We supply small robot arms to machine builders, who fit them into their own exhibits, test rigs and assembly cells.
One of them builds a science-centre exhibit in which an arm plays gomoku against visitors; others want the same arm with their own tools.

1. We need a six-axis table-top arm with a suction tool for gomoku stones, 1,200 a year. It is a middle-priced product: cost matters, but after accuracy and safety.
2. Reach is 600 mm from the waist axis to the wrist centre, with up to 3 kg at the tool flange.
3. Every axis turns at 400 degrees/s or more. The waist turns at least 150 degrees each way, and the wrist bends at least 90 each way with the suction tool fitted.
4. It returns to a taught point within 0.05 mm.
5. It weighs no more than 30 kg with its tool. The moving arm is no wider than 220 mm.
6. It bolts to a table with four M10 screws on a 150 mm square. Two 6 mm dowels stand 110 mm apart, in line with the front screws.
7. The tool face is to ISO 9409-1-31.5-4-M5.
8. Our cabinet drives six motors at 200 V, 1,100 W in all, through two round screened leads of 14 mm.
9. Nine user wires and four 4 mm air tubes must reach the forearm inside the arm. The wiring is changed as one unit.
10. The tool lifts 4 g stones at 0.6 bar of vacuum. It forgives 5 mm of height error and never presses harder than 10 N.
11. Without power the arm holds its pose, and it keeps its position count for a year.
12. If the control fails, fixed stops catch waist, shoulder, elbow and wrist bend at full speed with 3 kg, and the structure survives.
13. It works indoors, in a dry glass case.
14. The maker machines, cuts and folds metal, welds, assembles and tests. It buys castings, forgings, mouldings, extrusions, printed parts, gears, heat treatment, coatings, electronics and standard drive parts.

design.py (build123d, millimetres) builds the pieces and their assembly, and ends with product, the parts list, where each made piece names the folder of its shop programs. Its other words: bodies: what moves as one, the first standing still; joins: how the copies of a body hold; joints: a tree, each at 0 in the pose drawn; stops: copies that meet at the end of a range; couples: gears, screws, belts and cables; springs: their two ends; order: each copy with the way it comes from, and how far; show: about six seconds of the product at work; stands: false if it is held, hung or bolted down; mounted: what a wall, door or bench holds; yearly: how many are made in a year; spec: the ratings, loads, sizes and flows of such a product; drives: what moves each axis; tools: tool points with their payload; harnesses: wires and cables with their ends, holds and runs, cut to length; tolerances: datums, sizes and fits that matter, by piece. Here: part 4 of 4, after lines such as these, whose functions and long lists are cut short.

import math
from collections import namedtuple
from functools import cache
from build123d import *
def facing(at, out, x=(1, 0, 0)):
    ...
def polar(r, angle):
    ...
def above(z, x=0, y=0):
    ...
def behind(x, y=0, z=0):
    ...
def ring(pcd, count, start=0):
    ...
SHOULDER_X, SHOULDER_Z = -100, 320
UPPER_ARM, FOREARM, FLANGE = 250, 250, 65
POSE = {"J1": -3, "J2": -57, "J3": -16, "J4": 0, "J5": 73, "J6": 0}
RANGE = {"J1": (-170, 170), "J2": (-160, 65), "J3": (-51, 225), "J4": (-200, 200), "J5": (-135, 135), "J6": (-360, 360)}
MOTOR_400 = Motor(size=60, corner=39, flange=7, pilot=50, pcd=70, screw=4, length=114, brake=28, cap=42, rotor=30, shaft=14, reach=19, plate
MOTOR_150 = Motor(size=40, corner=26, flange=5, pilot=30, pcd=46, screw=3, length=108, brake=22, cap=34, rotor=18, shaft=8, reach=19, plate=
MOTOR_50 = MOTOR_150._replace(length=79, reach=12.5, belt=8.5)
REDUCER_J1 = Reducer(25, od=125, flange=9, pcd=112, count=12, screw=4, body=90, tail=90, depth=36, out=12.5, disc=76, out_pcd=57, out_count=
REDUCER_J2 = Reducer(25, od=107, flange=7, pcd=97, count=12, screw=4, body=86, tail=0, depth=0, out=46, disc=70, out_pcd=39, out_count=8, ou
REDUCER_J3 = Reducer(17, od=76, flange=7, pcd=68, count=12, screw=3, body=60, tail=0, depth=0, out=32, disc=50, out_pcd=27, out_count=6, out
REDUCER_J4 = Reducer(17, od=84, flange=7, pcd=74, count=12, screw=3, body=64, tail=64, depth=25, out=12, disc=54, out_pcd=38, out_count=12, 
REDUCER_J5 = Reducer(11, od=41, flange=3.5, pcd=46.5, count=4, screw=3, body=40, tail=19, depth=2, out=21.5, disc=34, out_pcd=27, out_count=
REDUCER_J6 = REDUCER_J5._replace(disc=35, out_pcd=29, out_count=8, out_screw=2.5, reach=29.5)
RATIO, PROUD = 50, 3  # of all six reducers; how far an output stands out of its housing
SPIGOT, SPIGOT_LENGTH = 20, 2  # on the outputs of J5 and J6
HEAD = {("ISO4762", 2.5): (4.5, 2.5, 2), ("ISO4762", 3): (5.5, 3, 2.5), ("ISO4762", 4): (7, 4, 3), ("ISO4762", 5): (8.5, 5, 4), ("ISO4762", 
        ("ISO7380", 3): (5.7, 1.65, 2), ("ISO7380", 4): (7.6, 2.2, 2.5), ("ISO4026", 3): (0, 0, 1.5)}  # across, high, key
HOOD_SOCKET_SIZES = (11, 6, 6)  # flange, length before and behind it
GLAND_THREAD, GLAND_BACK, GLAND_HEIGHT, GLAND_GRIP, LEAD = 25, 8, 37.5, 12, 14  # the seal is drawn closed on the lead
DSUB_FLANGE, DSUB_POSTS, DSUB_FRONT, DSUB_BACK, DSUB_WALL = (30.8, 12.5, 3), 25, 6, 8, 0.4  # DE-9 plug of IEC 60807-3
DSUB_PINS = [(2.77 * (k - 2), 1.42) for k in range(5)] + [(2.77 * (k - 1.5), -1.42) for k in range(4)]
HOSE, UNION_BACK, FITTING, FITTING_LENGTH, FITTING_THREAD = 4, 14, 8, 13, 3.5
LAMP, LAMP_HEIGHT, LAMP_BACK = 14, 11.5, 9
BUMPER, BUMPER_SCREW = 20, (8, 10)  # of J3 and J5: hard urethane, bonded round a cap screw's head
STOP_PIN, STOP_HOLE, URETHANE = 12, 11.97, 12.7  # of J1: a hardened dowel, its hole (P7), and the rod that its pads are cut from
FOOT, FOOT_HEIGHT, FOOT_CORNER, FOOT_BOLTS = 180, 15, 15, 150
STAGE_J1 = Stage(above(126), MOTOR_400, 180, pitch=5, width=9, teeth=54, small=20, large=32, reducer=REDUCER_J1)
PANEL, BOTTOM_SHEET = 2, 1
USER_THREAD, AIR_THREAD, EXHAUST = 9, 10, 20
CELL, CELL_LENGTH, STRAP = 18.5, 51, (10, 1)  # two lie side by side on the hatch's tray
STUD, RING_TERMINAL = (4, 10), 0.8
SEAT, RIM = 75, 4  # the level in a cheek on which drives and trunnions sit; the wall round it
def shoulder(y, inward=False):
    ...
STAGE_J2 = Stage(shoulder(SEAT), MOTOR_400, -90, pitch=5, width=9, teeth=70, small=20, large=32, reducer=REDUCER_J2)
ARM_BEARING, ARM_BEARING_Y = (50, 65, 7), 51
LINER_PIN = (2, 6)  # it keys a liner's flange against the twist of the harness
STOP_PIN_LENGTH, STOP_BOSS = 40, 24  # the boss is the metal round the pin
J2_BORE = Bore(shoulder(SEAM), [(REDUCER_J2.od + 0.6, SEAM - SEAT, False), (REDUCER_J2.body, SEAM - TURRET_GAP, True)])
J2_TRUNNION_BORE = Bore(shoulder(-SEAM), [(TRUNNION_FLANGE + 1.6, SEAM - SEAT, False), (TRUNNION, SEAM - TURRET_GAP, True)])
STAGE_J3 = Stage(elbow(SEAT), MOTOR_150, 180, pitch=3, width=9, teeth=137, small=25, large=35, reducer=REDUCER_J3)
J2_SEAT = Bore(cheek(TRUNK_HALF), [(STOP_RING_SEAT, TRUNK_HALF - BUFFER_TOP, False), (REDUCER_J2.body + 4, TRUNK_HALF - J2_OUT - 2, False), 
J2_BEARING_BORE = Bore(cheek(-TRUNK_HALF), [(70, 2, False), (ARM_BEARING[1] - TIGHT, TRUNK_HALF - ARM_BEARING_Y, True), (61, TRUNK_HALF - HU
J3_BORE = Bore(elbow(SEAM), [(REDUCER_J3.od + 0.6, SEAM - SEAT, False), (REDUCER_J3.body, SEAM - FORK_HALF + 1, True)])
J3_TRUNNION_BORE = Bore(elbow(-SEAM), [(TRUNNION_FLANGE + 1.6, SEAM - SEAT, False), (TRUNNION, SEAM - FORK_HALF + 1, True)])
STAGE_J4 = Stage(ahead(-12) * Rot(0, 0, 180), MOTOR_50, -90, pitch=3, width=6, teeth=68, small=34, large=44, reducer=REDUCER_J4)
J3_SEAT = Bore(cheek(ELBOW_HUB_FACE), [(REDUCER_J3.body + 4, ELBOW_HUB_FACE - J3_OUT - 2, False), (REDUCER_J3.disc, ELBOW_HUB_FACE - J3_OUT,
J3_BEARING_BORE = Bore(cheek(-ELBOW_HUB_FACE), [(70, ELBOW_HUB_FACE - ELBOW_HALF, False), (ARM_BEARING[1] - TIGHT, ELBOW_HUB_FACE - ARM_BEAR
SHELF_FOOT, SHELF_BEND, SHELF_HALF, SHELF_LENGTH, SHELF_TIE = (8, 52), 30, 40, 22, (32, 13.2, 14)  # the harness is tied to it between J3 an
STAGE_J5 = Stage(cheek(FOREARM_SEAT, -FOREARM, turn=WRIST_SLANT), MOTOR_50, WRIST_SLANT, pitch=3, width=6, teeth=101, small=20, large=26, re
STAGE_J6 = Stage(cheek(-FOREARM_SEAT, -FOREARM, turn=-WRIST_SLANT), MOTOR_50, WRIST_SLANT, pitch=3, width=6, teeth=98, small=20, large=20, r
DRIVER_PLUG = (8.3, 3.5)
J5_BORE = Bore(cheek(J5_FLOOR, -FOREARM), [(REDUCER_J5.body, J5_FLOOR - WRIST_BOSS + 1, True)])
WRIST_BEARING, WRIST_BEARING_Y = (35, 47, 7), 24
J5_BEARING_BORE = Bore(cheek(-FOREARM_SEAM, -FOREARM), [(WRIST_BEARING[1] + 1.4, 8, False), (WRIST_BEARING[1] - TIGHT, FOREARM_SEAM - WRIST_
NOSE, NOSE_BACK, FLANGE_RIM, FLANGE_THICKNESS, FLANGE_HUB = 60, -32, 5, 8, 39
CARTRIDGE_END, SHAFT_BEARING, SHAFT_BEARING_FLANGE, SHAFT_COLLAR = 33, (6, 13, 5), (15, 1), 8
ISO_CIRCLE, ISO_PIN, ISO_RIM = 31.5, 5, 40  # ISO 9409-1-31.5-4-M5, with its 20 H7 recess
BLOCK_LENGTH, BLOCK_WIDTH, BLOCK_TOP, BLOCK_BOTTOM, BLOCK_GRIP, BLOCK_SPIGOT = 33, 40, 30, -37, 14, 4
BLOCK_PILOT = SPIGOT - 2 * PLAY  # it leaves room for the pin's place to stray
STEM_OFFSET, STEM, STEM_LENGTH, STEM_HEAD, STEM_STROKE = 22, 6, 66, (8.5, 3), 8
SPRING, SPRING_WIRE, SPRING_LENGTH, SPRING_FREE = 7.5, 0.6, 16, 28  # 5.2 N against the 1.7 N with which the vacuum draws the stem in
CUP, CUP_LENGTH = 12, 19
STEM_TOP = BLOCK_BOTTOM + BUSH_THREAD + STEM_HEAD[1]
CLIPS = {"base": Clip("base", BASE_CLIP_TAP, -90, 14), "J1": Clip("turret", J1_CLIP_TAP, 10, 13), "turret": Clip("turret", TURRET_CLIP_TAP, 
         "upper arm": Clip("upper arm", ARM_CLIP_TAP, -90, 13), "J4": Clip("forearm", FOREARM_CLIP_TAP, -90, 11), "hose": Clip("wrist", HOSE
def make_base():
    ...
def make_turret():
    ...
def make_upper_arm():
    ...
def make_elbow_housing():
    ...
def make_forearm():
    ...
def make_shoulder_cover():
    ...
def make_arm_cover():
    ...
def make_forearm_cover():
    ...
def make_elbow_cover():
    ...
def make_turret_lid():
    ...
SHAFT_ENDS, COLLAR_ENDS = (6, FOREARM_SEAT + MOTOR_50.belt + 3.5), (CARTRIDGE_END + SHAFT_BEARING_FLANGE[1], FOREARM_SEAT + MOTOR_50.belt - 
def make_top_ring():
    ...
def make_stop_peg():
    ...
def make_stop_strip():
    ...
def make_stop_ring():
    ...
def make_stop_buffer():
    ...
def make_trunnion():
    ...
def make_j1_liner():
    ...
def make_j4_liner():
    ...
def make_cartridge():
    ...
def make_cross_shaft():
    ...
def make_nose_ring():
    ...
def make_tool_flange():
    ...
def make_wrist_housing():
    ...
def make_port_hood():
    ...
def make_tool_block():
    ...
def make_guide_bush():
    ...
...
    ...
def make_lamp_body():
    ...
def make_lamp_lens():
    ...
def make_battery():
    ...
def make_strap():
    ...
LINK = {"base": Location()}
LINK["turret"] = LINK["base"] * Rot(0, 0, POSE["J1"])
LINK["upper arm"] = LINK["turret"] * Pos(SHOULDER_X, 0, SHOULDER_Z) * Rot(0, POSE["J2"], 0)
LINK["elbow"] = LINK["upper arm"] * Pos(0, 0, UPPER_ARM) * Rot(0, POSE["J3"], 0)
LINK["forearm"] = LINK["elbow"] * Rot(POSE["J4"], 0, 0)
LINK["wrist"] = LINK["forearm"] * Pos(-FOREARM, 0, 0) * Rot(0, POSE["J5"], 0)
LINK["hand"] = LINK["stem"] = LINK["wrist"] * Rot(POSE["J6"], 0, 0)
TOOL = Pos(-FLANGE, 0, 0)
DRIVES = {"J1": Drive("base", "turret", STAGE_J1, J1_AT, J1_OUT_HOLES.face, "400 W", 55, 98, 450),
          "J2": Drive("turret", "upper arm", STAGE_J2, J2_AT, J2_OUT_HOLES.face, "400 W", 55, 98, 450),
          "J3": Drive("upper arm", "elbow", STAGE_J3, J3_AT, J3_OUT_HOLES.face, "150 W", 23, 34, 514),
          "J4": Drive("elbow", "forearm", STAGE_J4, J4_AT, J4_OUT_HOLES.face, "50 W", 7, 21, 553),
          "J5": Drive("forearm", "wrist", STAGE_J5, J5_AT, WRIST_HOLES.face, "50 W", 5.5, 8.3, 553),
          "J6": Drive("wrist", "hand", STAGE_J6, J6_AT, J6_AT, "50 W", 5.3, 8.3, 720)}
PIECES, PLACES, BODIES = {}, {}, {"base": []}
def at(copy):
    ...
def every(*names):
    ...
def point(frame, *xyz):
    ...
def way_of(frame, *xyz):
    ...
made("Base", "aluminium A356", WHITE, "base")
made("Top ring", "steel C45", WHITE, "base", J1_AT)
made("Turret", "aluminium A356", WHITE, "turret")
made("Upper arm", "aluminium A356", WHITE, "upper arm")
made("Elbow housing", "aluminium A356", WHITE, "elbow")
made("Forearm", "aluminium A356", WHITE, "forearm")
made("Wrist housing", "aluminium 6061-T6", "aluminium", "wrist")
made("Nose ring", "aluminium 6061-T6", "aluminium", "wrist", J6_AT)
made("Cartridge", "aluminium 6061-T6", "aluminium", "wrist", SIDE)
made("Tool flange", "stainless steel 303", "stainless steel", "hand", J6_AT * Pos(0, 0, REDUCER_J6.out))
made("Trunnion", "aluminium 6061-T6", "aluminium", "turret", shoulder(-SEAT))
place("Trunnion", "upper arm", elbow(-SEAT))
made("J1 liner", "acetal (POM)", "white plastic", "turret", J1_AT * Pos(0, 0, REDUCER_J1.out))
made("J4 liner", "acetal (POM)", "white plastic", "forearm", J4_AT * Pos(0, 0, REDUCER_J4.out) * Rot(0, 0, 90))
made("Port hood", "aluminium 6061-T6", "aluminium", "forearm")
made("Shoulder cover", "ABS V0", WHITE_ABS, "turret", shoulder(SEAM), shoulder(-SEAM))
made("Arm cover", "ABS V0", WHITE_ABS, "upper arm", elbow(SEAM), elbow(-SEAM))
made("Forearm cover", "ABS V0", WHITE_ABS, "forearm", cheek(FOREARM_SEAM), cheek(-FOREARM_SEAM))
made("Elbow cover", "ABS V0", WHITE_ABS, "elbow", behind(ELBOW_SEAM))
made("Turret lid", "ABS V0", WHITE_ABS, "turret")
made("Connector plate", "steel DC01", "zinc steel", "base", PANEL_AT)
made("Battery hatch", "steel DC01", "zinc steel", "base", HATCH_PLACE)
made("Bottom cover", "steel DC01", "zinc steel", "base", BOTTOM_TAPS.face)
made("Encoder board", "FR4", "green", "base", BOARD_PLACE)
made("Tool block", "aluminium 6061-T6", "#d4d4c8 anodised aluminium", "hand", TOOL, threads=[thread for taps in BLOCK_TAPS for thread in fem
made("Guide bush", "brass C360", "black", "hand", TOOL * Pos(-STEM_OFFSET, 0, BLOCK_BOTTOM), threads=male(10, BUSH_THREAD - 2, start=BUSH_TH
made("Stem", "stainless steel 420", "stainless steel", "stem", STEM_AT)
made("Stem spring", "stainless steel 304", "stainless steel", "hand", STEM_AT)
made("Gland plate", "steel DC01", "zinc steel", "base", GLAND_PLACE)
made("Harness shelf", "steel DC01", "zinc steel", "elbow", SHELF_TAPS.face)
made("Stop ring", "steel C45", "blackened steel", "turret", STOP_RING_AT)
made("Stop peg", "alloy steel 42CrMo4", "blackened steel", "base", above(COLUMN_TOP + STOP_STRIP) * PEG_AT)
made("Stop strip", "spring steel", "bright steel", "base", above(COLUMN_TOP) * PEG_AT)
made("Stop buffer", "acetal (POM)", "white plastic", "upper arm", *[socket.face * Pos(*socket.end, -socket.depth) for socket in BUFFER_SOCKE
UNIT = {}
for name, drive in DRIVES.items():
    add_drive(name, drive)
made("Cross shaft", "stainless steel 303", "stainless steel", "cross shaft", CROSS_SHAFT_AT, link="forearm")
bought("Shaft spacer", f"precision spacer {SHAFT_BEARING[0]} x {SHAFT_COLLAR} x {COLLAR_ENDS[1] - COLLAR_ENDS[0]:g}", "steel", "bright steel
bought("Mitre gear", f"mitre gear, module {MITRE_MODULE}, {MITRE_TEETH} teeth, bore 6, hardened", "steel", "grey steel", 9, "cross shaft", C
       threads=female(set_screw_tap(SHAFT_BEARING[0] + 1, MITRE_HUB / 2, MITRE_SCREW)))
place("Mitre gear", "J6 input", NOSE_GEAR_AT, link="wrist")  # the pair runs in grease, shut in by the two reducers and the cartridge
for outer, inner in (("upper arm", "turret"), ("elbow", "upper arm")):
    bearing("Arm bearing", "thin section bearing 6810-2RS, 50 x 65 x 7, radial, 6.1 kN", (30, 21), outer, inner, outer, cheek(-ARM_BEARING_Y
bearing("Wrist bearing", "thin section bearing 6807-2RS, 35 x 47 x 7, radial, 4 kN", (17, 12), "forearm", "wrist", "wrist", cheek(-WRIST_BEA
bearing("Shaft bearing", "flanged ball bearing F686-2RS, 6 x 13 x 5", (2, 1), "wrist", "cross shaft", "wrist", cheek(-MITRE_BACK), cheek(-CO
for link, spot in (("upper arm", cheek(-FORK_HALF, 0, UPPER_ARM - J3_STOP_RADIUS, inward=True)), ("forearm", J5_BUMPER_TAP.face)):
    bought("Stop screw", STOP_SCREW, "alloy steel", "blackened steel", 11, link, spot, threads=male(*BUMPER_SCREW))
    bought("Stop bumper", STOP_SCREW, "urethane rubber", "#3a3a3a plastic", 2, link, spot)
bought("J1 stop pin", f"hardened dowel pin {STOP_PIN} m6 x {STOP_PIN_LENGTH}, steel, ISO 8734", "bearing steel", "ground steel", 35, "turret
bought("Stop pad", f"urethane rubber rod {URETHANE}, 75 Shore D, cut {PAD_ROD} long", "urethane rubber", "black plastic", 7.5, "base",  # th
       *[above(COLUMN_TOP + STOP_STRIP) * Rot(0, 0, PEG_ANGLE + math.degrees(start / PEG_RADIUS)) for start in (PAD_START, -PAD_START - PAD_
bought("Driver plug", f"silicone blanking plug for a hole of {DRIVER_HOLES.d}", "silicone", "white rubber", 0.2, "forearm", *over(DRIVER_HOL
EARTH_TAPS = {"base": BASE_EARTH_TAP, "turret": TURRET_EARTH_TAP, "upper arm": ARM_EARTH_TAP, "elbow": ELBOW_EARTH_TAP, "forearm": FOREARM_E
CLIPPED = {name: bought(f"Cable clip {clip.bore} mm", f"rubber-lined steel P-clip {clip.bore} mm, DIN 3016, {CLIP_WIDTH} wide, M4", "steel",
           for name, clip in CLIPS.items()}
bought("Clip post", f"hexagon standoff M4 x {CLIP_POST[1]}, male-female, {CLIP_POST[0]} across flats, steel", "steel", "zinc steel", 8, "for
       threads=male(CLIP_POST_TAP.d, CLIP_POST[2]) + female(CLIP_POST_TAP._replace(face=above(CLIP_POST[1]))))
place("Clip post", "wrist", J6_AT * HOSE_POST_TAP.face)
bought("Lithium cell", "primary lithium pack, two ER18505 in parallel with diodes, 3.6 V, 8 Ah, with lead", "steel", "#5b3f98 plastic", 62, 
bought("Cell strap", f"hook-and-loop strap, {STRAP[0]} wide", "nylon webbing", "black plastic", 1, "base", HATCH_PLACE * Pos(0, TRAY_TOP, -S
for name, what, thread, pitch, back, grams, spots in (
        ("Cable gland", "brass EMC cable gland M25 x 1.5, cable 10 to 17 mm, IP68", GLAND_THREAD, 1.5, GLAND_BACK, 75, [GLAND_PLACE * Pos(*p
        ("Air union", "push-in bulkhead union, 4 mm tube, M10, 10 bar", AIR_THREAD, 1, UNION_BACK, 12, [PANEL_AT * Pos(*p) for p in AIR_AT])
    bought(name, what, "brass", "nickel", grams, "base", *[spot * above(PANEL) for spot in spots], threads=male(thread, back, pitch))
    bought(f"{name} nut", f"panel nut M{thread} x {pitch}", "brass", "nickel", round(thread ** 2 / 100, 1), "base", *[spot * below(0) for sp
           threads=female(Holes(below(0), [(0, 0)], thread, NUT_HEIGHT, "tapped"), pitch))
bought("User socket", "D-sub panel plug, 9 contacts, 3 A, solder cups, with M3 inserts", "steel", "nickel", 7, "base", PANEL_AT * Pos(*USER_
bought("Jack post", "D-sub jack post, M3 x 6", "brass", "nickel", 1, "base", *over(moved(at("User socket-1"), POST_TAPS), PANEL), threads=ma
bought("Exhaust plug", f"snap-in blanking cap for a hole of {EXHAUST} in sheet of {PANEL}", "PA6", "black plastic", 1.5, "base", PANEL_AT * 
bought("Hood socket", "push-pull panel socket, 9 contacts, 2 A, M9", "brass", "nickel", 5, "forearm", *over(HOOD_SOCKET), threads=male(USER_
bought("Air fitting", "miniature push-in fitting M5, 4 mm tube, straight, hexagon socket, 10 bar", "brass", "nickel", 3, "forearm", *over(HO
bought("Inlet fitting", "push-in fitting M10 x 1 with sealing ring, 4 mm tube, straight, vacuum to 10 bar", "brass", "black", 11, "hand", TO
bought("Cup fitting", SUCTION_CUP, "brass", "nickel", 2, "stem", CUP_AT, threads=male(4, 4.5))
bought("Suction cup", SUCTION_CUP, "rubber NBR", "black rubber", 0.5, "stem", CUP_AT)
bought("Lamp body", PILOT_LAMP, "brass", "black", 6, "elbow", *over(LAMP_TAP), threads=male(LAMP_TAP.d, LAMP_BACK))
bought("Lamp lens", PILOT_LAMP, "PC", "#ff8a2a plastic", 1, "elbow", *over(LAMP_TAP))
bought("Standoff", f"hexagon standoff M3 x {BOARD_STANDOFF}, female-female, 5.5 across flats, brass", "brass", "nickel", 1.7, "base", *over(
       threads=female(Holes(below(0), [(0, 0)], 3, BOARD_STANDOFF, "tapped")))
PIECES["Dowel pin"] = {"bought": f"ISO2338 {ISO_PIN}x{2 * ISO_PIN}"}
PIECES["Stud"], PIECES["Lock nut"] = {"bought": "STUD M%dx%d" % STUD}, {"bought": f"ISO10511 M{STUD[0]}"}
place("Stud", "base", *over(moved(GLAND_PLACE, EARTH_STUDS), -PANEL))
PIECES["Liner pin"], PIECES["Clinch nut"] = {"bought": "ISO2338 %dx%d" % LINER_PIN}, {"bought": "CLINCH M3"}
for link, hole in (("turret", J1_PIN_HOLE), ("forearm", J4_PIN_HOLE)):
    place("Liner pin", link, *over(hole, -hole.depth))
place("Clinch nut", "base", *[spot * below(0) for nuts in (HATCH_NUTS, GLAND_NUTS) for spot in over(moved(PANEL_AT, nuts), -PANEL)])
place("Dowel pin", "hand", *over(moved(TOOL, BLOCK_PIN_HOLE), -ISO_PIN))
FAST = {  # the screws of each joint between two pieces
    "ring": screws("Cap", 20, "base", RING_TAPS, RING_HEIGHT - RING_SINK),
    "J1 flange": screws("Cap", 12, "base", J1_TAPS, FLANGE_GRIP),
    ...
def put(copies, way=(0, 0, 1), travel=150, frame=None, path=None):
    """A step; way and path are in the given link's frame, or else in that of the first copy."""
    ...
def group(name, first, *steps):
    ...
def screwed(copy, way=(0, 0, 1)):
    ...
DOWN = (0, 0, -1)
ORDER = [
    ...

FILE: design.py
    *[step for copy in every("Bottom cover", "Shoulder cover", "Arm cover", "Elbow cover", "Forearm cover") for step in screwed(copy)],
    group("tool", "Tool block-1", put("Dowel pin-1"), put("Stem spring-1", DOWN), put("Stem-1", DOWN), put("Guide bush-1", DOWN), put(every("Cup fitting", "Suction cup")), put("Inlet fitting-1")),
    put("@tool", (-1, 0, 0), frame="hand"), put(FAST["tool"]),
]


# ---------------------------------------------------------------- wiring
# The controller stands in a cabinet of its own, with the breaker, the fuses of each rail and the vacuum ejector with its valve.
# Its stop button drops the servo stages' contactor and the brakes' supply.
# Rail            Source                           Current        Way
# 200 V, 3 phase  servo stages 1 and 2             2.4 A, 8 peak  power lead, plug A, AWG20 wires, to the motors of J1 and J2
# 200 V, 3 phase  servo stage 3                    1.2 A, 4 peak  power lead, plug A, AWG24 wires, to the motor of J3
# 200 V, 3 phase  servo stages 4 to 6              0.6 A, 2 peak  power lead, plug B, AWG24 wires, to the motors of J4, J5 and J6
# 24 V            six brake outputs, lamp output   0.3 A each     plugs A and B, AWG26, to each brake; plug B, AWG28, to the lamp on the elbow
# 5 V             encoder supply                   0.5 A          signal lead, encoder board, three twisted AWG28 pairs (supply, RS-485, back-up), to each encoder
# 3.6 V           lithium pack behind the hatch    0.6 mA         resistor and diode on the encoder board, to each turn counter; it lasts 13,300 h (1.5 years) with
#                                                                 the power off, and the board's 0.47 F bridges 7 minutes while it is changed
# Earth           power lead                                      to the gland plate's stud; plug B, AWG18, to a screw of its own in each casting (0.06 ohm to the forearm);
#                                                                 a wire to each motor; the encoders by the board's standoffs, whose screws seat on bare metal; both leads' screens by their glands
# User            nine wires, four tubes           1 A, 6 bar     connector plate to the hood on the forearm; tube 4 brings the cup its vacuum

ENCODER_PINS = ["+5V", "GND", "SD{}_P", "SD{}_N", "VBAT", "PE"]
ENCODER_CORES = list(zip(ENCODER_PINS, ("red", "black", "violet", "grey", "brown", "green-yellow"), (0.09, 0.09, 0.01, 0.01, 0.01, 0)))
SIGNAL_PINS = ["+5V", "+5V", *[f"SD{k + row}_{pole}" for k in (1, 2, 3) for pole in "PN" for row in (0, 3)], "GND", "GND"]
MARKED = "a sleeve with the number of its axis"
MOTOR_WIRES = {"400 W": (2.4, 20), "150 W": (1.2, 24), "50 W": (0.6, 24)}  # amps, gauge
HOOD_PINS = ring(4, 8) + [(0, 0)]
BOND, FINE = "AWG18 PTFE flex green-yellow", "AWG28 PTFE flex 600 V"
PAIR, TUBE = {"kind": f"2x{FINE} twisted pair", "d": 1.5}, {"kind": "white PU hose", "d": HOSE}


def led(link, *points):
    return [point(LINK[link], *p) for p in points]


def in_cheek(*points):
    """Points in the turret: along its cheek from J2, across it, and y."""
    return [point(LINK["turret"] * shoulder(-SEAT), u, v, -SEAT - y) for u, v, y in points]


def end_on(copy, by, xyz, out=(0, 0, 1), **more):
    return {"on": copy, "by": by, "at": point(at(copy), *xyz), "out": way_of(at(copy), *out), "row": way_of(at(copy), 0, 1, 0), **more}


def contacts(copy, pins, back):
    return end_on(copy, "solder", (0, 0, -back), DOWN, pins={str(k + 1): point(at(copy), x, y, -back) for k, (x, y) in enumerate(pins)})


def earthed(link, out):
    screw, = FAST[f"{link} earth"]
    return {"on": screw, "by": "ring M4", "at": point(at(screw), 0, 0, -RING_TERMINAL), "out": way_of(LINK[link], *out), "row": way_of(at(screw))}


def clipped(name):
    axis = at(CLIPPED[name]) * clip_axis(CLIPS[name].bore)
    return {"by": CLIPPED[name], "at": point(axis), "along": way_of(axis)}


def sealed(gland):
    return {"by": gland, "at": point(at(gland), 0, 0, GLAND_HEIGHT - GLAND_GRIP / 2), "along": way_of(at(gland))}


def stripped(gland):
    """A lead's jacket ends here; its screen lies on the gland's contact spring."""
    return {"by": "strip", "at": point(at(gland), 0, 0, -GLAND_BACK - 2), "along": way_of(at(gland), *DOWN)}


def inline(link, frame, way, by, mates):
    frame = LINK[link] * frame
    return {"body": link, "by": by, "at": point(frame), "out": way_of(frame, 0, 0, way), "row": way_of(frame, 1, 0, 0), "mates": mates}


def outward(gland):
    """A lead goes on from here to the controller."""
    return {"by": "open", "at": point(at(gland), 0, 0, GLAND_HEIGHT + 30), "out": way_of(at(gland), *DOWN)}


def sleeved(*via):
    return {"via": list(via), "cover": "braid"}


def motor_cores(number):
    """Phases, earth and brake of one motor, pin by pin: net, gauge in the arm, colour, amps."""
    current, gauge = MOTOR_WIRES[DRIVES[f"J{number}"].motor]
    return [*[(f"{phase}{number}", gauge, colour, current) for phase, colour in zip("UVW", ("red", "white", "black"))], ("PE", gauge, "green-yellow", 0),
            (f"BRAKE{number}", 26, "yellow", 0.3), (f"BRAKE{number}_0V", 26, "blue", 0.3)]


POWER_PLUGS = {"A": ("Micro-Fit 2x9", facing((122, 6, 90), (0, 1, 0), (0, 0, 1))), "B": ("Micro-Fit 2x11", facing((110, 2, 78), (0, 1, 0), (0, 0, 1)))}
HOOD_PLUG = above(-2, -82, 30)  # it frees the harness to be drawn out of J4 when that belt is changed
LAMP_PLUG = behind(6, 20, 50)
CELL_PLUG = above(100, 142, -46)  # it lies behind the hatch, so the pack is changed with the plate in place
EARTH_WAYS = {"base": (0.94, -0.34, 0), "turret": (0.78, 0, -0.63), "upper arm": (-0.6, 0, -0.8), "elbow": (0, 0.6, -0.8), "forearm": (0.6, 0, 0.8)}
ENDS = {"user": contacts("User socket-1", DSUB_PINS, DSUB_BACK), "hood": inline("forearm", HOOD_PLUG, 1, "PicoBlade 9", "Hood.plug"),
        "lamp": inline("elbow", LAMP_PLUG, 1, "PicoBlade 2", "Lamp.plug"),
        **{name: inline("base", frame, 1, by, f"Power lead.{name}") for name, (by, frame) in POWER_PLUGS.items()},
        **{f"{link} earth": earthed(link, out) for link, out in EARTH_WAYS.items()}}
for k in range(1, 5):
    ENDS[f"union{k}"], ENDS[f"feed{k}"] = end_on(f"Air union-{k}", "fitting", (0, 0, -UNION_BACK), DOWN), end_on(f"Air fitting-{k + 4}", "fitting", (0, 0, FITTING_LENGTH))
WIRES, CABLES, LEAD_CORES = [], [], []  # a core of the power lead: net, where it ends, size and colour, amps
for number, (name, drive) in enumerate(DRIVES.items(), 1):
    brake, plug, first = UNIT[name]["motor"][3], "AB"[number > 3], (number - 1) % 3 * 6
    ENDS[f"motor{number}"] = end_on(brake, "Micro-Fit 2x3", motor_socket(drive.stage.motor, 1), DOWN, keyed=MARKED)
    ENDS[f"encoder{number}"] = end_on(brake, "JST GH 6", motor_socket(drive.stage.motor, -1), DOWN, keyed=MARKED)
    ENDS[f"board{number}"] = {"board": "Encoder board-1", "ref": name, "keyed": MARKED}
    for k, (net, gauge, colour, amps) in enumerate(motor_cores(number), 1):
        WIRES.append([net, f"{plug}.{first + k}", f"motor{number}.{k}", f"AWG{gauge} PTFE flex 600 V {colour}", amps])
        LEAD_CORES.append((net, f"{plug}.{first + k}", f"AWG22 {colour}", amps))
    cores = [[net.format(number), str(k), str(k), colour, amps] for k, (net, colour, amps) in enumerate(ENCODER_CORES, 1)]
    CABLES += [{**PAIR, "from": f"board{number}", "to": f"encoder{number}", "cores": cores[k:k + 2]} for k in (0, 2, 4)]
CABLES += [{**TUBE, "from": f"union{k}", "to": f"feed{k}"} for k in range(1, 5)]
BONDED = ["B.21", *[f"{link} earth.1" for link in EARTH_TAPS]]

LAMP_WIRES = [("LAMP", "orange"), ("LAMP_0V", "blue")]
WIRES += [*[["PE", a, b, BOND] for a, b in zip(BONDED, BONDED[1:])], *[[f"USER{k}", f"user.{k}", f"hood.{k}", f"{FINE} white", 0.5] for k in range(1, 10)],
          *[[net, f"B.{18 + k}", f"lamp.{k}", f"{FINE} {colour}", 0.02] for k, (net, colour) in enumerate(LAMP_WIRES, 1)]]
LEAD_CORES += [*[(net, f"B.{18 + k}", f"AWG22 {colour}", 0.02) for k, (net, colour) in enumerate(LAMP_WIRES, 1)], *[("PE", end, "AWG18 green-yellow", 0) for end in (BONDED[0], "earth.1")]]
LEADS = ("motor", "encoder")
WIRED_AFTER = "@board"

# Inside the earthed castings the arm has no screens or jackets to be wrung: fine-stranded PTFE wires and the tubes lie loose and greased in a braid, and fill under 40% of the liners.
HARNESSES = [
    {"name": "Arm", "after": WIRED_AFTER, "ends": ENDS, "cables": CABLES, "wires": WIRES,
     "holds": {"signals": {"at": [106, 38, 54], "along": [-0.87, 0.5, 0]}, "trunk": {"at": [78, 44, 50], "along": [-0.94, 0, -0.34]}, **{name: clipped(name) for name in CLIPS if name != "hose"},
               "elbow": {"tie": "Harness shelf-1", "along": way_of(at("Harness shelf-1")),
                         "at": point(at("Harness shelf-1"), SHELF_TIE[0], SHELF_BEND - PANEL + SHELF_TIE[1] / 2, -PANEL - SHELF_TIE[2])}},
     "runs": [*[[f"board{k}", length, "signals"] for k, length in enumerate((52, 65, 85, 35, 52, 75), 1)],
              *[[f"union{k}", length, "trunk"] for k, length in enumerate((75, 72, 80, 90), 1)],
              ["user", 115, "trunk"], ["A", 80, "trunk"], ["B", 60, "trunk"], ["signals", 30, "trunk"], ["trunk", 76, "base"], ["base", 30, "base earth"],
              ["base", 120, [-12, 25, 12], [22, -5, 7], "motor1"], ["base", 105, [-8, 24, 14], [28, 8, 14], "encoder1"],
              sleeved("base", 440, [-38, 38, 32], [-58, 0, 42], [-36, -46, 42], [8, -46, 38], [12, -12, 60], [0, 0, 110], *led("turret", (2, 2, 190), (12, -4, 218)), "J1"),
              sleeved("J1", 125, *in_cheek((143, 5, -62), (122, 4, -80), (95, 0, -84)), "turret"),
              *[["J1", 100, *in_cheek((140, 16, -50), (122, 28, -54)), f"{lead}2"] for lead in LEADS],
              ["J1", 120, *in_cheek((138, 20, -58), (114, 24, -78), (90, 22, -79)), "turret earth"],
              sleeved("turret", 280, *in_cheek((28, 0, -88), (-2, 0, -66)), *led("upper arm", (0, -26, 6), (0, -16, 42), (0, -50, 76), (0, -80, 102)), "upper arm"),
              *[["upper arm", 140, *led("upper arm", (2 * x, -88, 150), (3 * x, -86, 132), (2 * x, -70, 110), (x, -48, 108)), f"{lead}3"] for lead, x in zip(LEADS, (8, -8))],
              ["upper arm", 75, *led("upper arm", (16, -82, 154), (31, -80, 138)), "upper arm earth"],
              sleeved("upper arm", 262, *led("upper arm", (-8, -83, 176), (-8, -86, 214), (0, -78, 246)), *led("elbow", (6, -40, 10), (6, -8, 26), (14, 22, 34)), "elbow"),
              *[["elbow", 122, *led("elbow", (62, 42, 22), (72, 42, -8), (74, 28, -34)), f"{lead}4"] for lead in LEADS],
              ["elbow", 58, *led("elbow", (54, 30, 42), (40, 25, 48)), "lamp"], ["elbow", 52, *led("elbow", (60, 38, 30)), "elbow earth"],
              sleeved("elbow", 218, *led("elbow", (60, 27, 28), (68, 15, 15), (58, 2, 1), (30, -1, -1), (-30, 0, 0)), "J4"),
              *[["J4", 90, *led("forearm", (-100, way * 18, -way * 6), (-100, way * 44, -way * 16)), f"{lead}{k}"] for k, way in ((5, -1), (6, 1)) for lead in LEADS],
              *[["J4", length, f"feed{k}"] for k, length in enumerate((55, 47, 47, 55), 1)],
              ["J4", 60, "hood"], ["J4", 50, "forearm earth"]]},
    {"name": "Hood", "after": WIRED_AFTER, "ends": {"socket": contacts("Hood socket-1", HOOD_PINS, HOOD_SOCKET_SIZES[2]), "plug": inline("forearm", HOOD_PLUG, -1, "PicoBlade 9", "Arm.hood")},
     "runs": [sleeved("socket", 95, *led("forearm", (-88, 0, 44), (-86, 6, 26)), "plug")],
     "wires": [[f"USER{k}", f"socket.{k}", f"plug.{k}", "AWG28 flex white", 0.5] for k in range(1, 10)]},
    {"name": "Lamp", "after": WIRED_AFTER, "ends": {"lamp": end_on("Lamp body-1", "lead", (0, 0, -LAMP_BACK), DOWN), "plug": inline("elbow", LAMP_PLUG, -1, "PicoBlade 2", "Arm.lamp")},
     "runs": [["lamp", 38, "plug"]], "wires": [[net, f"lamp.{k}", f"plug.{k}", f"AWG28 flex {colour}", 0.02] for k, (net, colour) in enumerate(LAMP_WIRES, 1)]},
    # Both leads are round, screened and jacketed, so their glands seal and grip them. The earth's tail has the most slack, and is the last to be pulled.
    # The tails let the gland plate stand 90 mm off its opening while the plugs are put in.
    {"name": "Power lead", "after": "@glands", "holds": {"gland": sealed("Cable gland-1")},
     "ends": {"controller": outward("Cable gland-1"), "strip": stripped("Cable gland-1"),
              **{name: inline("base", frame, -1, by, f"Arm.{name}") | {"fitted_in_place": True} for name, (by, frame) in POWER_PLUGS.items()},
              "earth": {"on": "Stud-1", "by": "ring M4", "at": point(at("Lock nut-1"), 0, 0, -RING_TERMINAL), "out": [0, 0, 1], "row": [-1, 0, 0]}},
     "runs": [["controller", 36, "gland", 41.5, "strip"], ["strip", 140, "A"], ["strip", 140, "B"], ["strip", 220, [136, -38, 50], [112, -48, 34], [88, -52, 30], [96, -42, 44], [118, -26, 46], [138, -17, 62], [152, -15, 62], "earth"]],
     "cables": [{"kind": f"{len(LEAD_CORES)}xAWG22 600 V screened cable, FEP cores, PUR jacket", "d": LEAD, "from": "controller", "to": "strip",
                 "cores": [[net, str(k), str(k), size, amps] for k, (net, _, size, amps) in enumerate(LEAD_CORES, 1)]}],
     "wires": [[net, f"strip.{k}", end, f"{size} FEP 600 V", amps] for k, (net, end, size, amps) in enumerate(LEAD_CORES, 1)]},
    {"name": "Signal lead", "after": "@glands", "holds": {"gland": sealed("Cable gland-2")},
     "ends": {"controller": outward("Cable gland-2"), "board": {"board": "Encoder board-1", "ref": "J7", "fitted_in_place": True}, "strip": stripped("Cable gland-2")},
     "runs": [["controller", 36, "gland", 41.5, "strip"], {"via": ["strip", 150, "board"], "cover": "twisted"}],
     "cables": [{"kind": "8x2xAWG26 cable, screened twisted pairs under a common screen, PUR", "d": LEAD, "from": "controller", "to": "strip",
                 "cores": [[net, str(k), str(k), "grey", 0.01 if "SD" in net else 0.25] for k, net in enumerate(SIGNAL_PINS, 1)]}],
     "wires": [[net, f"strip.{k}", f"board.{k}", "AWG26 grey", 0.01 if "SD" in net else 0.25] for k, net in enumerate(SIGNAL_PINS, 1)]},
    {"name": "Back-up", "after": "@board", "ends": {"plug": inline("base", CELL_PLUG, -1, "PicoBlade 2", "Cell.plug"), "board": {"board": "Encoder board-1", "ref": "J8"}},
     "runs": [["plug", 110, "board"]], "wires": [["CELL", "plug.1", "board.1", "AWG26 red", 0.01], ["GND", "plug.2", "board.2", "AWG26 black", 0.01]]},
    {"name": "Cell", "after": "@hatch", "ends": {"cell": end_on("Lithium cell-1", "lead", (-CELL, CELL / 2, -8), (-1, 0, 0)), "plug": inline("base", CELL_PLUG, 1, "PicoBlade 2", "Back-up.plug")},
     "runs": [["cell", 50, "plug"]], "wires": [["CELL", "cell.1", "plug.1", "AWG26 red", 0.01], ["GND", "cell.2", "plug.2", "AWG26 black", 0.01]]},
    # The hose bends with J5 between the hood and its clip on the wrist, and its small loop over the block follows J6.
    # With this tool fitted, the controller keeps J5 between -100 and 115, and under 100 while J6 is within 60 degrees of a half turn, so cup and fitting clear the forearm.
    {"name": "Tool hose", "holds": {"clip": clipped("hose")},
     "ends": {"port": end_on("Air fitting-4", "fitting", (0, 0, FITTING_LENGTH)), "cup": end_on("Inlet fitting-1", "fitting", (0, 0, FITTING_LENGTH))},
     "runs": [["port", 245, *led("hand", (-22, 50, 90), (-10, 70, 40), (-25, 62, 5)),
               "clip", 300, *led("hand", (-105, 40, 12), (-135, 5, 40), (-132, -15, 90), (-104, -14, 116), (-82, -4, 90)), "cup"]],
     "cables": [{**TUBE, "from": "port", "to": "cup"}]},
]


# ---------------------------------------------------------------- motion

def hinge(name, on, moves, frame, axis=(0, 0, 1), **more):
    return {"name": name, "type": "hinge", "on": on, "moves": moves, "at": point(frame), "axis": way_of(frame, *axis), **more}


JOINTS, COUPLES = [], []
for name, drive in DRIVES.items():
    parts, axis = UNIT[name], (0, 0, 1 if name == "J1" else -1)
    JOINTS += [hinge(name, drive.on, drive.moves, LINK[drive.on] * drive.at, axis, range=[limit - POSE[name] for limit in RANGE[name]]),
               hinge(f"{name} input", drive.on, f"{name} input", LINK[drive.on] * drive.at, axis),
               hinge(f"{name} rotor", "forearm" if name == "J6" else drive.on, f"{name} rotor", at(parts["motor"][2]))]
    COUPLES.append({"follows": f"{name} input", "drive": name, "ratio": -RATIO, "between": [parts["reducer"][2], parts["reducer"][1]], "unit": True})
    if name == "J6":
        JOINTS.append(hinge("cross shaft", "wrist", "cross shaft", at("Cross shaft-1")))
        # The cross shaft is measured against the wrist; its motor also turns with J5, one degree for each, which the couples leave out
        COUPLES.append({"follows": "cross shaft", "drive": "J6 input", "ratio": 1, "between": every("Mitre gear")})
    COUPLES.append({"follows": f"{name} rotor", "drive": "cross shaft" if name == "J6" else f"{name} input", "between": parts["small"] + parts["large"], "belt": parts["belt"][0]})
JOINTS.append({"name": "stem", "type": "slide", "on": "hand", "moves": "stem", "at": point(at("Stem-1")), "axis": way_of(at("Stem-1")), "range": [0, STEM_STROKE]})


def reach(x, y, z, seconds, **turns):
    """A move that brings the cup, upright, to a point over the table."""
    out, up = math.hypot(x, y) - FLANGE - STEM_OFFSET + SHOULDER_X, z - STEM_TOP + STEM_LENGTH + CUP_LENGTH - SHOULDER_Z
    rise, fold = math.degrees(math.atan2(up, out)), math.degrees(math.acos(math.hypot(out, up) / (UPPER_ARM + FOREARM)))
    angles = {"J1": math.degrees(math.atan2(-y, -x)), "J2": rise + fold - 90, "J3": 90 - 2 * fold, "J4": 0, "J5": fold - rise, "J6": 0, **turns}
    return {"move": {name: round(angle - POSE[name], 1) for name, angle in angles.items()}, "seconds": seconds}


SUPPLY, MOVE, STONE_Z = (-400, -170), (-560, 110), 85
SHOW = [reach(*SUPPLY, STONE_Z + 60, 0.7), reach(*SUPPLY, STONE_Z, 0.4), reach(*SUPPLY, STONE_Z + 90, 0.4),
        reach(*MOVE, STONE_Z + 60, 0.9), reach(*MOVE, STONE_Z, 0.4), reach(*MOVE, STONE_Z + 90, 0.4),
        reach(-40, -480, 460, 1.2, J4=-100, J5=40, J6=100), reach(-40, -480, 460, 1, J4=100, J5=40, J6=-100),
        {"move": dict.fromkeys(POSE, 0), "seconds": 1.2}]


def on_fit(bore, out=0, share=0.5):
    """A point so far outside the wall of a bore's fit, at a share of its length."""
    (d, top, depth), = [(d, top, depth) for (d, depth, fit), (_, top, _) in zip(bore.steps, [(0, 0, 0), *bore.steps]) if fit]
    return point(bore.face, *polar(d / 2 + out, 20), -top - share * (depth - top))


def in_line(face, seats, far_seats, zone):
    """The seats of a joint's second bearing are held to the face and the seat of its reducer."""
    return {"datums": [face, *map(on_fit, seats)], "features": [{"at": on_fit(bore), "position": zone} for bore in far_seats]}


def copies(name, piece):
    return [spot * piece for spot in PLACES[name]]


if __name__ == "__main__":
    assembly = Compound(children=[
        at("Base-1") * make_base(),  # Base-1
        at("Top ring-1") * make_top_ring(),  # Top ring-1
        at("Turret-1") * make_turret(),  # Turret-1
        at("Upper arm-1") * make_upper_arm(),  # Upper arm-1
        at("Elbow housing-1") * make_elbow_housing(),  # Elbow housing-1
        at("Forearm-1") * make_forearm(),  # Forearm-1
        at("Wrist housing-1") * make_wrist_housing(),  # Wrist housing-1
        at("Nose ring-1") * make_nose_ring(),  # Nose ring-1
        at("Cartridge-1") * make_cartridge(),  # Cartridge-1
        at("Tool flange-1") * make_tool_flange(),  # Tool flange-1
        *copies("Trunnion", make_trunnion()),  # Trunnion
        at("J1 liner-1") * make_j1_liner(),  # J1 liner-1
        at("J4 liner-1") * make_j4_liner(),  # J4 liner-1
        at("Port hood-1") * make_port_hood(),  # Port hood-1
        *copies("Shoulder cover", make_shoulder_cover()),  # Shoulder cover
        *copies("Arm cover", make_arm_cover()),  # Arm cover
        *copies("Forearm cover", make_forearm_cover()),  # Forearm cover
        at("Elbow cover-1") * make_elbow_cover(),  # Elbow cover-1
        at("Turret lid-1") * make_turret_lid(),  # Turret lid-1
        at("Connector plate-1") * make_connector_plate(),  # Connector plate-1
        at("Battery hatch-1") * make_battery_hatch(),  # Battery hatch-1
        at("Bottom cover-1") * make_bottom_cover(),  # Bottom cover-1
        at("Encoder board-1") * make_encoder_board(),  # Encoder board-1
        at("Tool block-1") * make_tool_block(),  # Tool block-1
        at("Guide bush-1") * make_guide_bush(),  # Guide bush-1
        at("Stem-1") * make_stem(),  # Stem-1
        at("Stem spring-1") * make_stem_spring(),  # Stem spring-1
        at("Gland plate-1") * make_gland_plate(),  # Gland plate-1
        at("Harness shelf-1") * make_harness_shelf(),  # Harness shelf-1
        at("Stop ring-1") * make_stop_ring(),  # Stop ring-1
        at("Stop peg-1") * make_stop_peg(),  # Stop peg-1
        at("Stop strip-1") * make_stop_strip(),  # Stop strip-1
        *copies("Stop buffer", make_stop_buffer()),  # Stop buffer
        at("J1 motor plate-1") * make_j1_motor_plate(),  # J1 motor plate-1
        at("J2 motor plate-1") * make_j2_motor_plate(),  # J2 motor plate-1
        at("J3 motor plate-1") * make_j3_motor_plate(),  # J3 motor plate-1
        at("J4 motor plate-1") * make_j4_motor_plate(),  # J4 motor plate-1
        *copies("Wrist motor plate", make_wrist_motor_plate()),  # Wrist motor plate
        at("Cross shaft-1") * make_cross_shaft(),  # Cross shaft-1
        *copies("Motor housing 400 W", make_motor_housing(MOTOR_400)),  # Motor housing 400 W
        *copies("Motor stator 400 W", make_motor_stator(MOTOR_400)),  # Motor stator 400 W
        *copies("Motor rotor 400 W", make_motor_rotor(MOTOR_400)),  # Motor rotor 400 W
        *copies("Motor brake 1.3 N m", make_motor_brake(MOTOR_400)),  # Motor brake 1.3 N m
        *copies("Absolute encoder 400 W", make_motor_encoder(MOTOR_400)),  # Absolute encoder 400 W
        *copies("Motor pulley 5M 20T", make_pulley(STAGE_J1, driven=False)),  # Motor pulley 5M 20T
        at("J1 pulley-1") * make_pulley(STAGE_J1, driven=True),  # J1 pulley-1
        at("J1 belt-1") * make_belt(STAGE_J1),  # J1 belt-1
        at("J1 reducer housing-1") * make_reducer_housing(REDUCER_J1),  # J1 reducer housing-1
        at("J1 reducer output-1") * make_reducer_output(REDUCER_J1),  # J1 reducer output-1
        at("J1 wave generator-1") * make_wave_generator(REDUCER_J1),  # J1 wave generator-1
        at("J2 pulley-1") * make_pulley(STAGE_J2, driven=True),  # J2 pulley-1
        at("J2 belt-1") * make_belt(STAGE_J2),  # J2 belt-1
        at("J2 reducer housing-1") * make_reducer_housing(REDUCER_J2),  # J2 reducer housing-1
        at("J2 reducer output-1") * make_reducer_output(REDUCER_J2),  # J2 reducer output-1
        at("J2 wave generator-1") * make_wave_generator(REDUCER_J2),  # J2 wave generator-1
        at("Motor housing 150 W-1") * make_motor_housing(MOTOR_150),  # Motor housing 150 W-1
        at("Motor stator 150 W-1") * make_motor_stator(MOTOR_150),  # Motor stator 150 W-1
        at("Motor rotor 150 W-1") * make_motor_rotor(MOTOR_150),  # Motor rotor 150 W-1
        at("Motor brake 0.6 N m-1") * make_motor_brake(MOTOR_150),  # Motor brake 0.6 N m-1
        at("Absolute encoder 150 W-1") * make_motor_encoder(MOTOR_150),  # Absolute encoder 150 W-1
        at("Motor pulley 3M 25T-1") * make_pulley(STAGE_J3, driven=False),  # Motor pulley 3M 25T-1
        at("J3 pulley-1") * make_pulley(STAGE_J3, driven=True),  # J3 pulley-1
        at("J3 belt-1") * make_belt(STAGE_J3),  # J3 belt-1
        at("J3 reducer housing-1") * make_reducer_housing(REDUCER_J3),  # J3 reducer housing-1
        at("J3 reducer output-1") * make_reducer_output(REDUCER_J3),  # J3 reducer output-1
        at("J3 wave generator-1") * make_wave_generator(REDUCER_J3),  # J3 wave generator-1
        *copies("Motor housing 50 W", make_motor_housing(MOTOR_50)),  # Motor housing 50 W
        *copies("Motor stator 50 W", make_motor_stator(MOTOR_50)),  # Motor stator 50 W
        *copies("Motor rotor 50 W", make_motor_rotor(MOTOR_50)),  # Motor rotor 50 W
        *copies("Motor brake 0.32 N m", make_motor_brake(MOTOR_50)),  # Motor brake 0.32 N m
        *copies("Absolute encoder 50 W", make_motor_encoder(MOTOR_50)),  # Absolute encoder 50 W
        at("Motor pulley 3M 34T-1") * make_pulley(STAGE_J4, driven=False),  # Motor pulley 3M 34T-1
        at("J4 pulley-1") * make_pulley(STAGE_J4, driven=True),  # J4 pulley-1
        at("J4 belt-1") * make_belt(STAGE_J4),  # J4 belt-1
        at("J4 reducer housing-1") * make_reducer_housing(REDUCER_J4),  # J4 reducer housing-1
        at("J4 reducer output-1") * make_reducer_output(REDUCER_J4),  # J4 reducer output-1
        at("J4 wave generator-1") * make_wave_generator(REDUCER_J4),  # J4 wave generator-1
        *copies("Motor pulley 3M 20T", make_pulley(STAGE_J5, driven=False)),  # Motor pulley 3M 20T
        at("J5 pulley-1") * make_pulley(STAGE_J5, driven=True),  # J5 pulley-1
        at("J5 belt-1") * make_belt(STAGE_J5),  # J5 belt-1
        at("J5 reducer housing-1") * make_reducer_housing(REDUCER_J5),  # J5 reducer housing-1
        at("J5 reducer output-1") * make_reducer_output(REDUCER_J5),  # J5 reducer output-1
        at("J5 wave generator-1") * make_wave_generator(REDUCER_J5),  # J5 wave generator-1
        at("J6 pulley-1") * make_pulley(STAGE_J6, driven=True),  # J6 pulley-1
        at("J6 belt-1") * make_belt(STAGE_J6),  # J6 belt-1
        at("J6 reducer housing-1") * make_reducer_housing(REDUCER_J6),  # J6 reducer housing-1
        at("J6 reducer output-1") * make_reducer_output(REDUCER_J6),  # J6 reducer output-1
        at("J6 wave generator-1") * make_wave_generator(REDUCER_J6),  # J6 wave generator-1
        at("Shaft spacer-1") * sleeve(SHAFT_BEARING[0], SHAFT_COLLAR, COLLAR_ENDS[1] - COLLAR_ENDS[0]),  # Shaft spacer-1
        *copies("Mitre gear", make_mitre_gear()),  # Mitre gear
        *copies("Arm bearing outer ring", make_outer_ring(ARM_BEARING)),  # Arm bearing outer ring
        *copies("Arm bearing inner ring", make_inner_ring(ARM_BEARING)),  # Arm bearing inner ring
        at("Wrist bearing outer ring-1") * make_outer_ring(WRIST_BEARING),  # Wrist bearing outer ring-1
        at("Wrist bearing inner ring-1") * make_inner_ring(WRIST_BEARING),  # Wrist bearing inner ring-1
        *copies("Shaft bearing outer ring", make_outer_ring(SHAFT_BEARING, SHAFT_BEARING_FLANGE)),  # Shaft bearing outer ring
        *copies("Shaft bearing inner ring", make_inner_ring(SHAFT_BEARING)),  # Shaft bearing inner ring
        *copies("Stop screw", make_screw("ISO4762", *BUMPER_SCREW)),  # Stop screw
        *copies("Stop bumper", sleeve(HEAD["ISO4762", BUMPER_SCREW[0]][0], BUMPER, BUMPER_SCREW[0])),  # Stop bumper
        at("J1 stop pin-1") * make_dowel_pin(STOP_PIN, STOP_PIN_LENGTH),  # J1 stop pin-1
        *copies("Stop pad", make_stop_pad()),  # Stop pad
        *copies("Driver plug", make_plug(*DRIVER_PLUG)),  # Driver plug
        at("Cable clip 14 mm-1") * make_clip(CLIPS["base"].bore),  # Cable clip 14 mm-1
        *copies("Cable clip 13 mm", make_clip(CLIPS["turret"].bore)),  # Cable clip 13 mm
        at("Cable clip 11 mm-1") * make_clip(CLIPS["J4"].bore),  # Cable clip 11 mm-1
        at("Cable clip 4 mm-1") * make_clip(CLIPS["hose"].bore),  # Cable clip 4 mm-1
        *copies("Clip post", make_clip_post()),  # Clip post
        at("Lithium cell-1") * make_battery(),  # Lithium cell-1
        at("Cell strap-1") * make_strap(),  # Cell strap-1
        *copies("Cable gland", make_gland()),  # Cable gland
        *copies("Cable gland nut", make_panel_nut(GLAND_THREAD)),  # Cable gland nut
        at("User socket-1") * make_user_socket(),  # User socket-1
        *copies("Jack post", make_jack_post()),  # Jack post
        at("Exhaust plug-1") * make_hole_plug(),  # Exhaust plug-1
        *copies("Air union", make_bulkhead_union()),  # Air union
        *copies("Air union nut", make_panel_nut(AIR_THREAD)),  # Air union nut
        at("Hood socket-1") * make_hood_socket(),  # Hood socket-1
        *copies("Air fitting", make_air_fitting()),  # Air fitting
        at("Inlet fitting-1") * make_inlet_fitting(),  # Inlet fitting-1
        at("Cup fitting-1") * make_cup_fitting(),  # Cup fitting-1
        at("Suction cup-1") * make_suction_cup(),  # Suction cup-1
        at("Lamp body-1") * make_lamp_body(),  # Lamp body-1
        at("Lamp lens-1") * make_lamp_lens(),  # Lamp lens-1
        *copies("Standoff", make_standoff()),  # Standoff
        at("Dowel pin-1") * make_dowel_pin(ISO_PIN, 2 * ISO_PIN),  # Dowel pin-1
        *copies("Stud", make_stud()),  # Stud
        *copies("Lock nut", make_lock_nut()),  # Lock nut
        *copies("Liner pin", make_dowel_pin(*LINER_PIN)),  # Liner pin
        *copies("Clinch nut", make_clinch_nut()),  # Clinch nut
        *copies("Button screw M3x12, locking patch", make_screw("ISO7380", 3, 12)),  # Button screw M3x12, locking patch
        *copies("Button screw M3x16, locking patch", make_screw("ISO7380", 3, 16)),  # Button screw M3x16, locking patch
        *copies("Button screw M3x8, locking patch", make_screw("ISO7380", 3, 8)),  # Button screw M3x8, locking patch
        *copies("Button screw M4x10, locking patch", make_screw("ISO7380", 4, 10)),  # Button screw M4x10, locking patch
        *copies("Cap screw M3x10, thread lock", make_screw("ISO4762", 3, 10)),  # Cap screw M3x10, thread lock
        *copies("Cap screw M3x12, thread lock", make_screw("ISO4762", 3, 12)),  # Cap screw M3x12, thread lock
        *copies("Cap screw M3x50, thread lock", make_screw("ISO4762", 3, 50)),  # Cap screw M3x50, thread lock
        *copies("Cap screw M3x8, thread lock", make_screw("ISO4762", 3, 8)),  # Cap screw M3x8, thread lock
        *copies("Cap screw M4x10, thread lock", make_screw("ISO4762", 4, 10)),  # Cap screw M4x10, thread lock

        *copies("Cap screw M4x12, thread lock", make_screw("ISO4762", 4, 12)),  # Cap screw M4x12, thread lock
        *copies("Cap screw M5x12, thread lock", make_screw("ISO4762", 5, 12)),  # Cap screw M5x12, thread lock
        *copies("Cap screw M5x16, thread lock", make_screw("ISO4762", 5, 16)),  # Cap screw M5x16, thread lock
        *copies("Cap screw M5x20, thread lock", make_screw("ISO4762", 5, 20)),  # Cap screw M5x20, thread lock
        *copies("Cap screw M6x16, thread lock", make_screw("ISO4762", 6, 16)),  # Cap screw M6x16, thread lock
        *copies("Cap screw M2.5x10, thread lock", make_screw("ISO4762", 2.5, 10)),  # Cap screw M2.5x10, thread lock
        *copies("Cap screw M4x16, thread lock", make_screw("ISO4762", 4, 16)),  # Cap screw M4x16, thread lock
        *copies("Cap screw M4x20, thread lock", make_screw("ISO4762", 4, 20)),  # Cap screw M4x20, thread lock
        *copies("Cap screw M8x12, thread lock", make_screw("ISO4762", 8, 12)),  # Cap screw M8x12, thread lock
        *copies("Cover screw M3x6, locking patch", make_screw("ISO4762", 3, 6)),  # Cover screw M3x6, locking patch
        *copies("Cover screw M3x8, locking patch", make_screw("ISO4762", 3, 8)),  # Cover screw M3x8, locking patch
        *copies("Cover screw M4x10, locking patch", make_screw("ISO4762", 4, 10)),  # Cover screw M4x10, locking patch
        *copies("Earth screw M3x6", make_screw("ISO4762", 3, 6)),  # Earth screw M3x6
        *copies("Earth screw M3x8", make_screw("ISO4762", 3, 8)),  # Earth screw M3x8
        *copies("Earth screw M4x8", make_screw("ISO4762", 4, 8)),  # Earth screw M4x8
        *copies("Set screw M3x4, thread lock", make_screw("ISO4026", 3, 4)),  # Set screw M3x4, thread lock
    ])

product = {
    "name": "Six-axis robot arm with a suction tool for gomoku",
    "yearly": 1200,
    "pieces": PIECES,
    "bodies": BODIES,
    "joints": JOINTS,
    "couples": COUPLES,
    "joins": [["Arm bearing outer ring-1", "Upper arm-1", "press"], ["Arm bearing outer ring-2", "Elbow housing-1", "press"], ["Wrist bearing outer ring-1", "Forearm-1", "press"],
              *[[copy, "Cartridge-1", "press"] for copy in every("Shaft bearing outer ring")],
              ["J1 liner-1", "Turret-1", "press"], ["J4 liner-1", "Forearm-1", "press"],
              *[[copy, "Connector plate-1", "press"] for copy in every("Clinch nut")], *[[copy, "Gland plate-1", "press"] for copy in every("Stud")],  # they are clinched
              ["J1 stop pin-1", "Turret-1", "press"], *[[copy, "Upper arm-1", "press"] for copy in every("Stop buffer")],
              *[[copy, "Forearm-1", "press"] for copy in every("Driver plug")], ["Exhaust plug-1", "Connector plate-1", "snap"],
              ["Dowel pin-1", "Tool block-1", "press"], ["Liner pin-1", "Turret-1", "press"], ["Liner pin-2", "Forearm-1", "press"],
              *[[*pair, "glue"] for pair in zip(every("Stop bumper"), every("Stop screw"))],  # they are sold bonded
              ["Lamp lens-1", "Lamp body-1", "press"],  # the lamp is sold closed
              ["Cell strap-1", "Lithium cell-1", "tie"], ["Cell strap-1", "Battery hatch-1", "tie"]],
    "stops": [{"joint": "stem", "at": 0, "between": ["Stem-1", "Guide bush-1"]}, {"joint": "stem", "at": STEM_STROKE, "between": ["Stem-1", "Tool block-1"]}],
    "springs": [{"copy": "Stem spring-1", "from": ["stem", point(at("Stem spring-1"))], "to": ["hand", point(at("Stem spring-1"), 0, 0, SPRING_LENGTH)]}],
    "drives": [{"joint": name, "by": UNIT[name]["motor"][1:3], "rated": drive.rated, "peak": drive.peak, "speed": drive.speed, "brake": True, **({"with": "J5"} if name == "J6" else {})}
               for name, drive in DRIVES.items()],
    "tools": [{"on": "Tool flange-1", "at": point(LINK["hand"] * TOOL), "payload_kg": 3}],  # the arm's rating at its flange; the cup holds 3.8 N, and a stone weighs 0.04
    "harnesses": HARNESSES,
    "order": ORDER,
    "show": SHOW,
    "stands": False,
    "mounted": ["Base-1"],
    "tolerances": {"Turret": in_line(on_fit(J2_BORE, 1.5, 0), [J2_BORE], [J2_TRUNNION_BORE], 0.025),
                   "Upper arm": in_line(on_fit(J2_SEAT, -2, 1), [J2_SEAT, J3_BORE], [J2_BEARING_BORE, J3_TRUNNION_BORE], 0.035),
                   "Elbow housing": in_line(on_fit(J3_SEAT, -2, 1), [J3_SEAT], [J3_BEARING_BORE], 0.03),
                   "Forearm": in_line(on_fit(J5_BORE, 1.5, 0), [J5_BORE], [J5_BEARING_BORE], 0.02),
                   "Tool flange": {"datums": [[ISO_RIM / 2 - 3, 0, FLANGE_THICKNESS], [SPIGOT / 2, 0, FLANGE_THICKNESS / 2]],
                                   "features": [{"at": [-ISO_CIRCLE / 2, 0, FLANGE_THICKNESS / 2], "size": "H7", "position": 0.025}]},
                   "Tool block": {"datums": [[0, 0, BLOCK_TOP - 3], [BLOCK_SPIGOT / 2, 0, BLOCK_PILOT / 2]],
                                  "features": [{"at": [-ISO_PIN / 2, 0, -ISO_CIRCLE / 2], "size": "H7", "position": 0.025}]}},
    "spec": {"grams": 27190,
             "volts": 200, "watts": 1100, "mates": [["Tool flange-1", f"PCD {ISO_CIRCLE}"], ["Base-1", f"holes {FOOT_BOLTS}"]],
             "flows": [{"of": "air", "bar": -0.6, "in": point(at("Suction cup-1"), 0, 0, CUP_LENGTH - 0.5), "out": point(at("Inlet fitting-1"), 0, 0, FITTING_LENGTH - 2), "bore": 1.5}]},
}
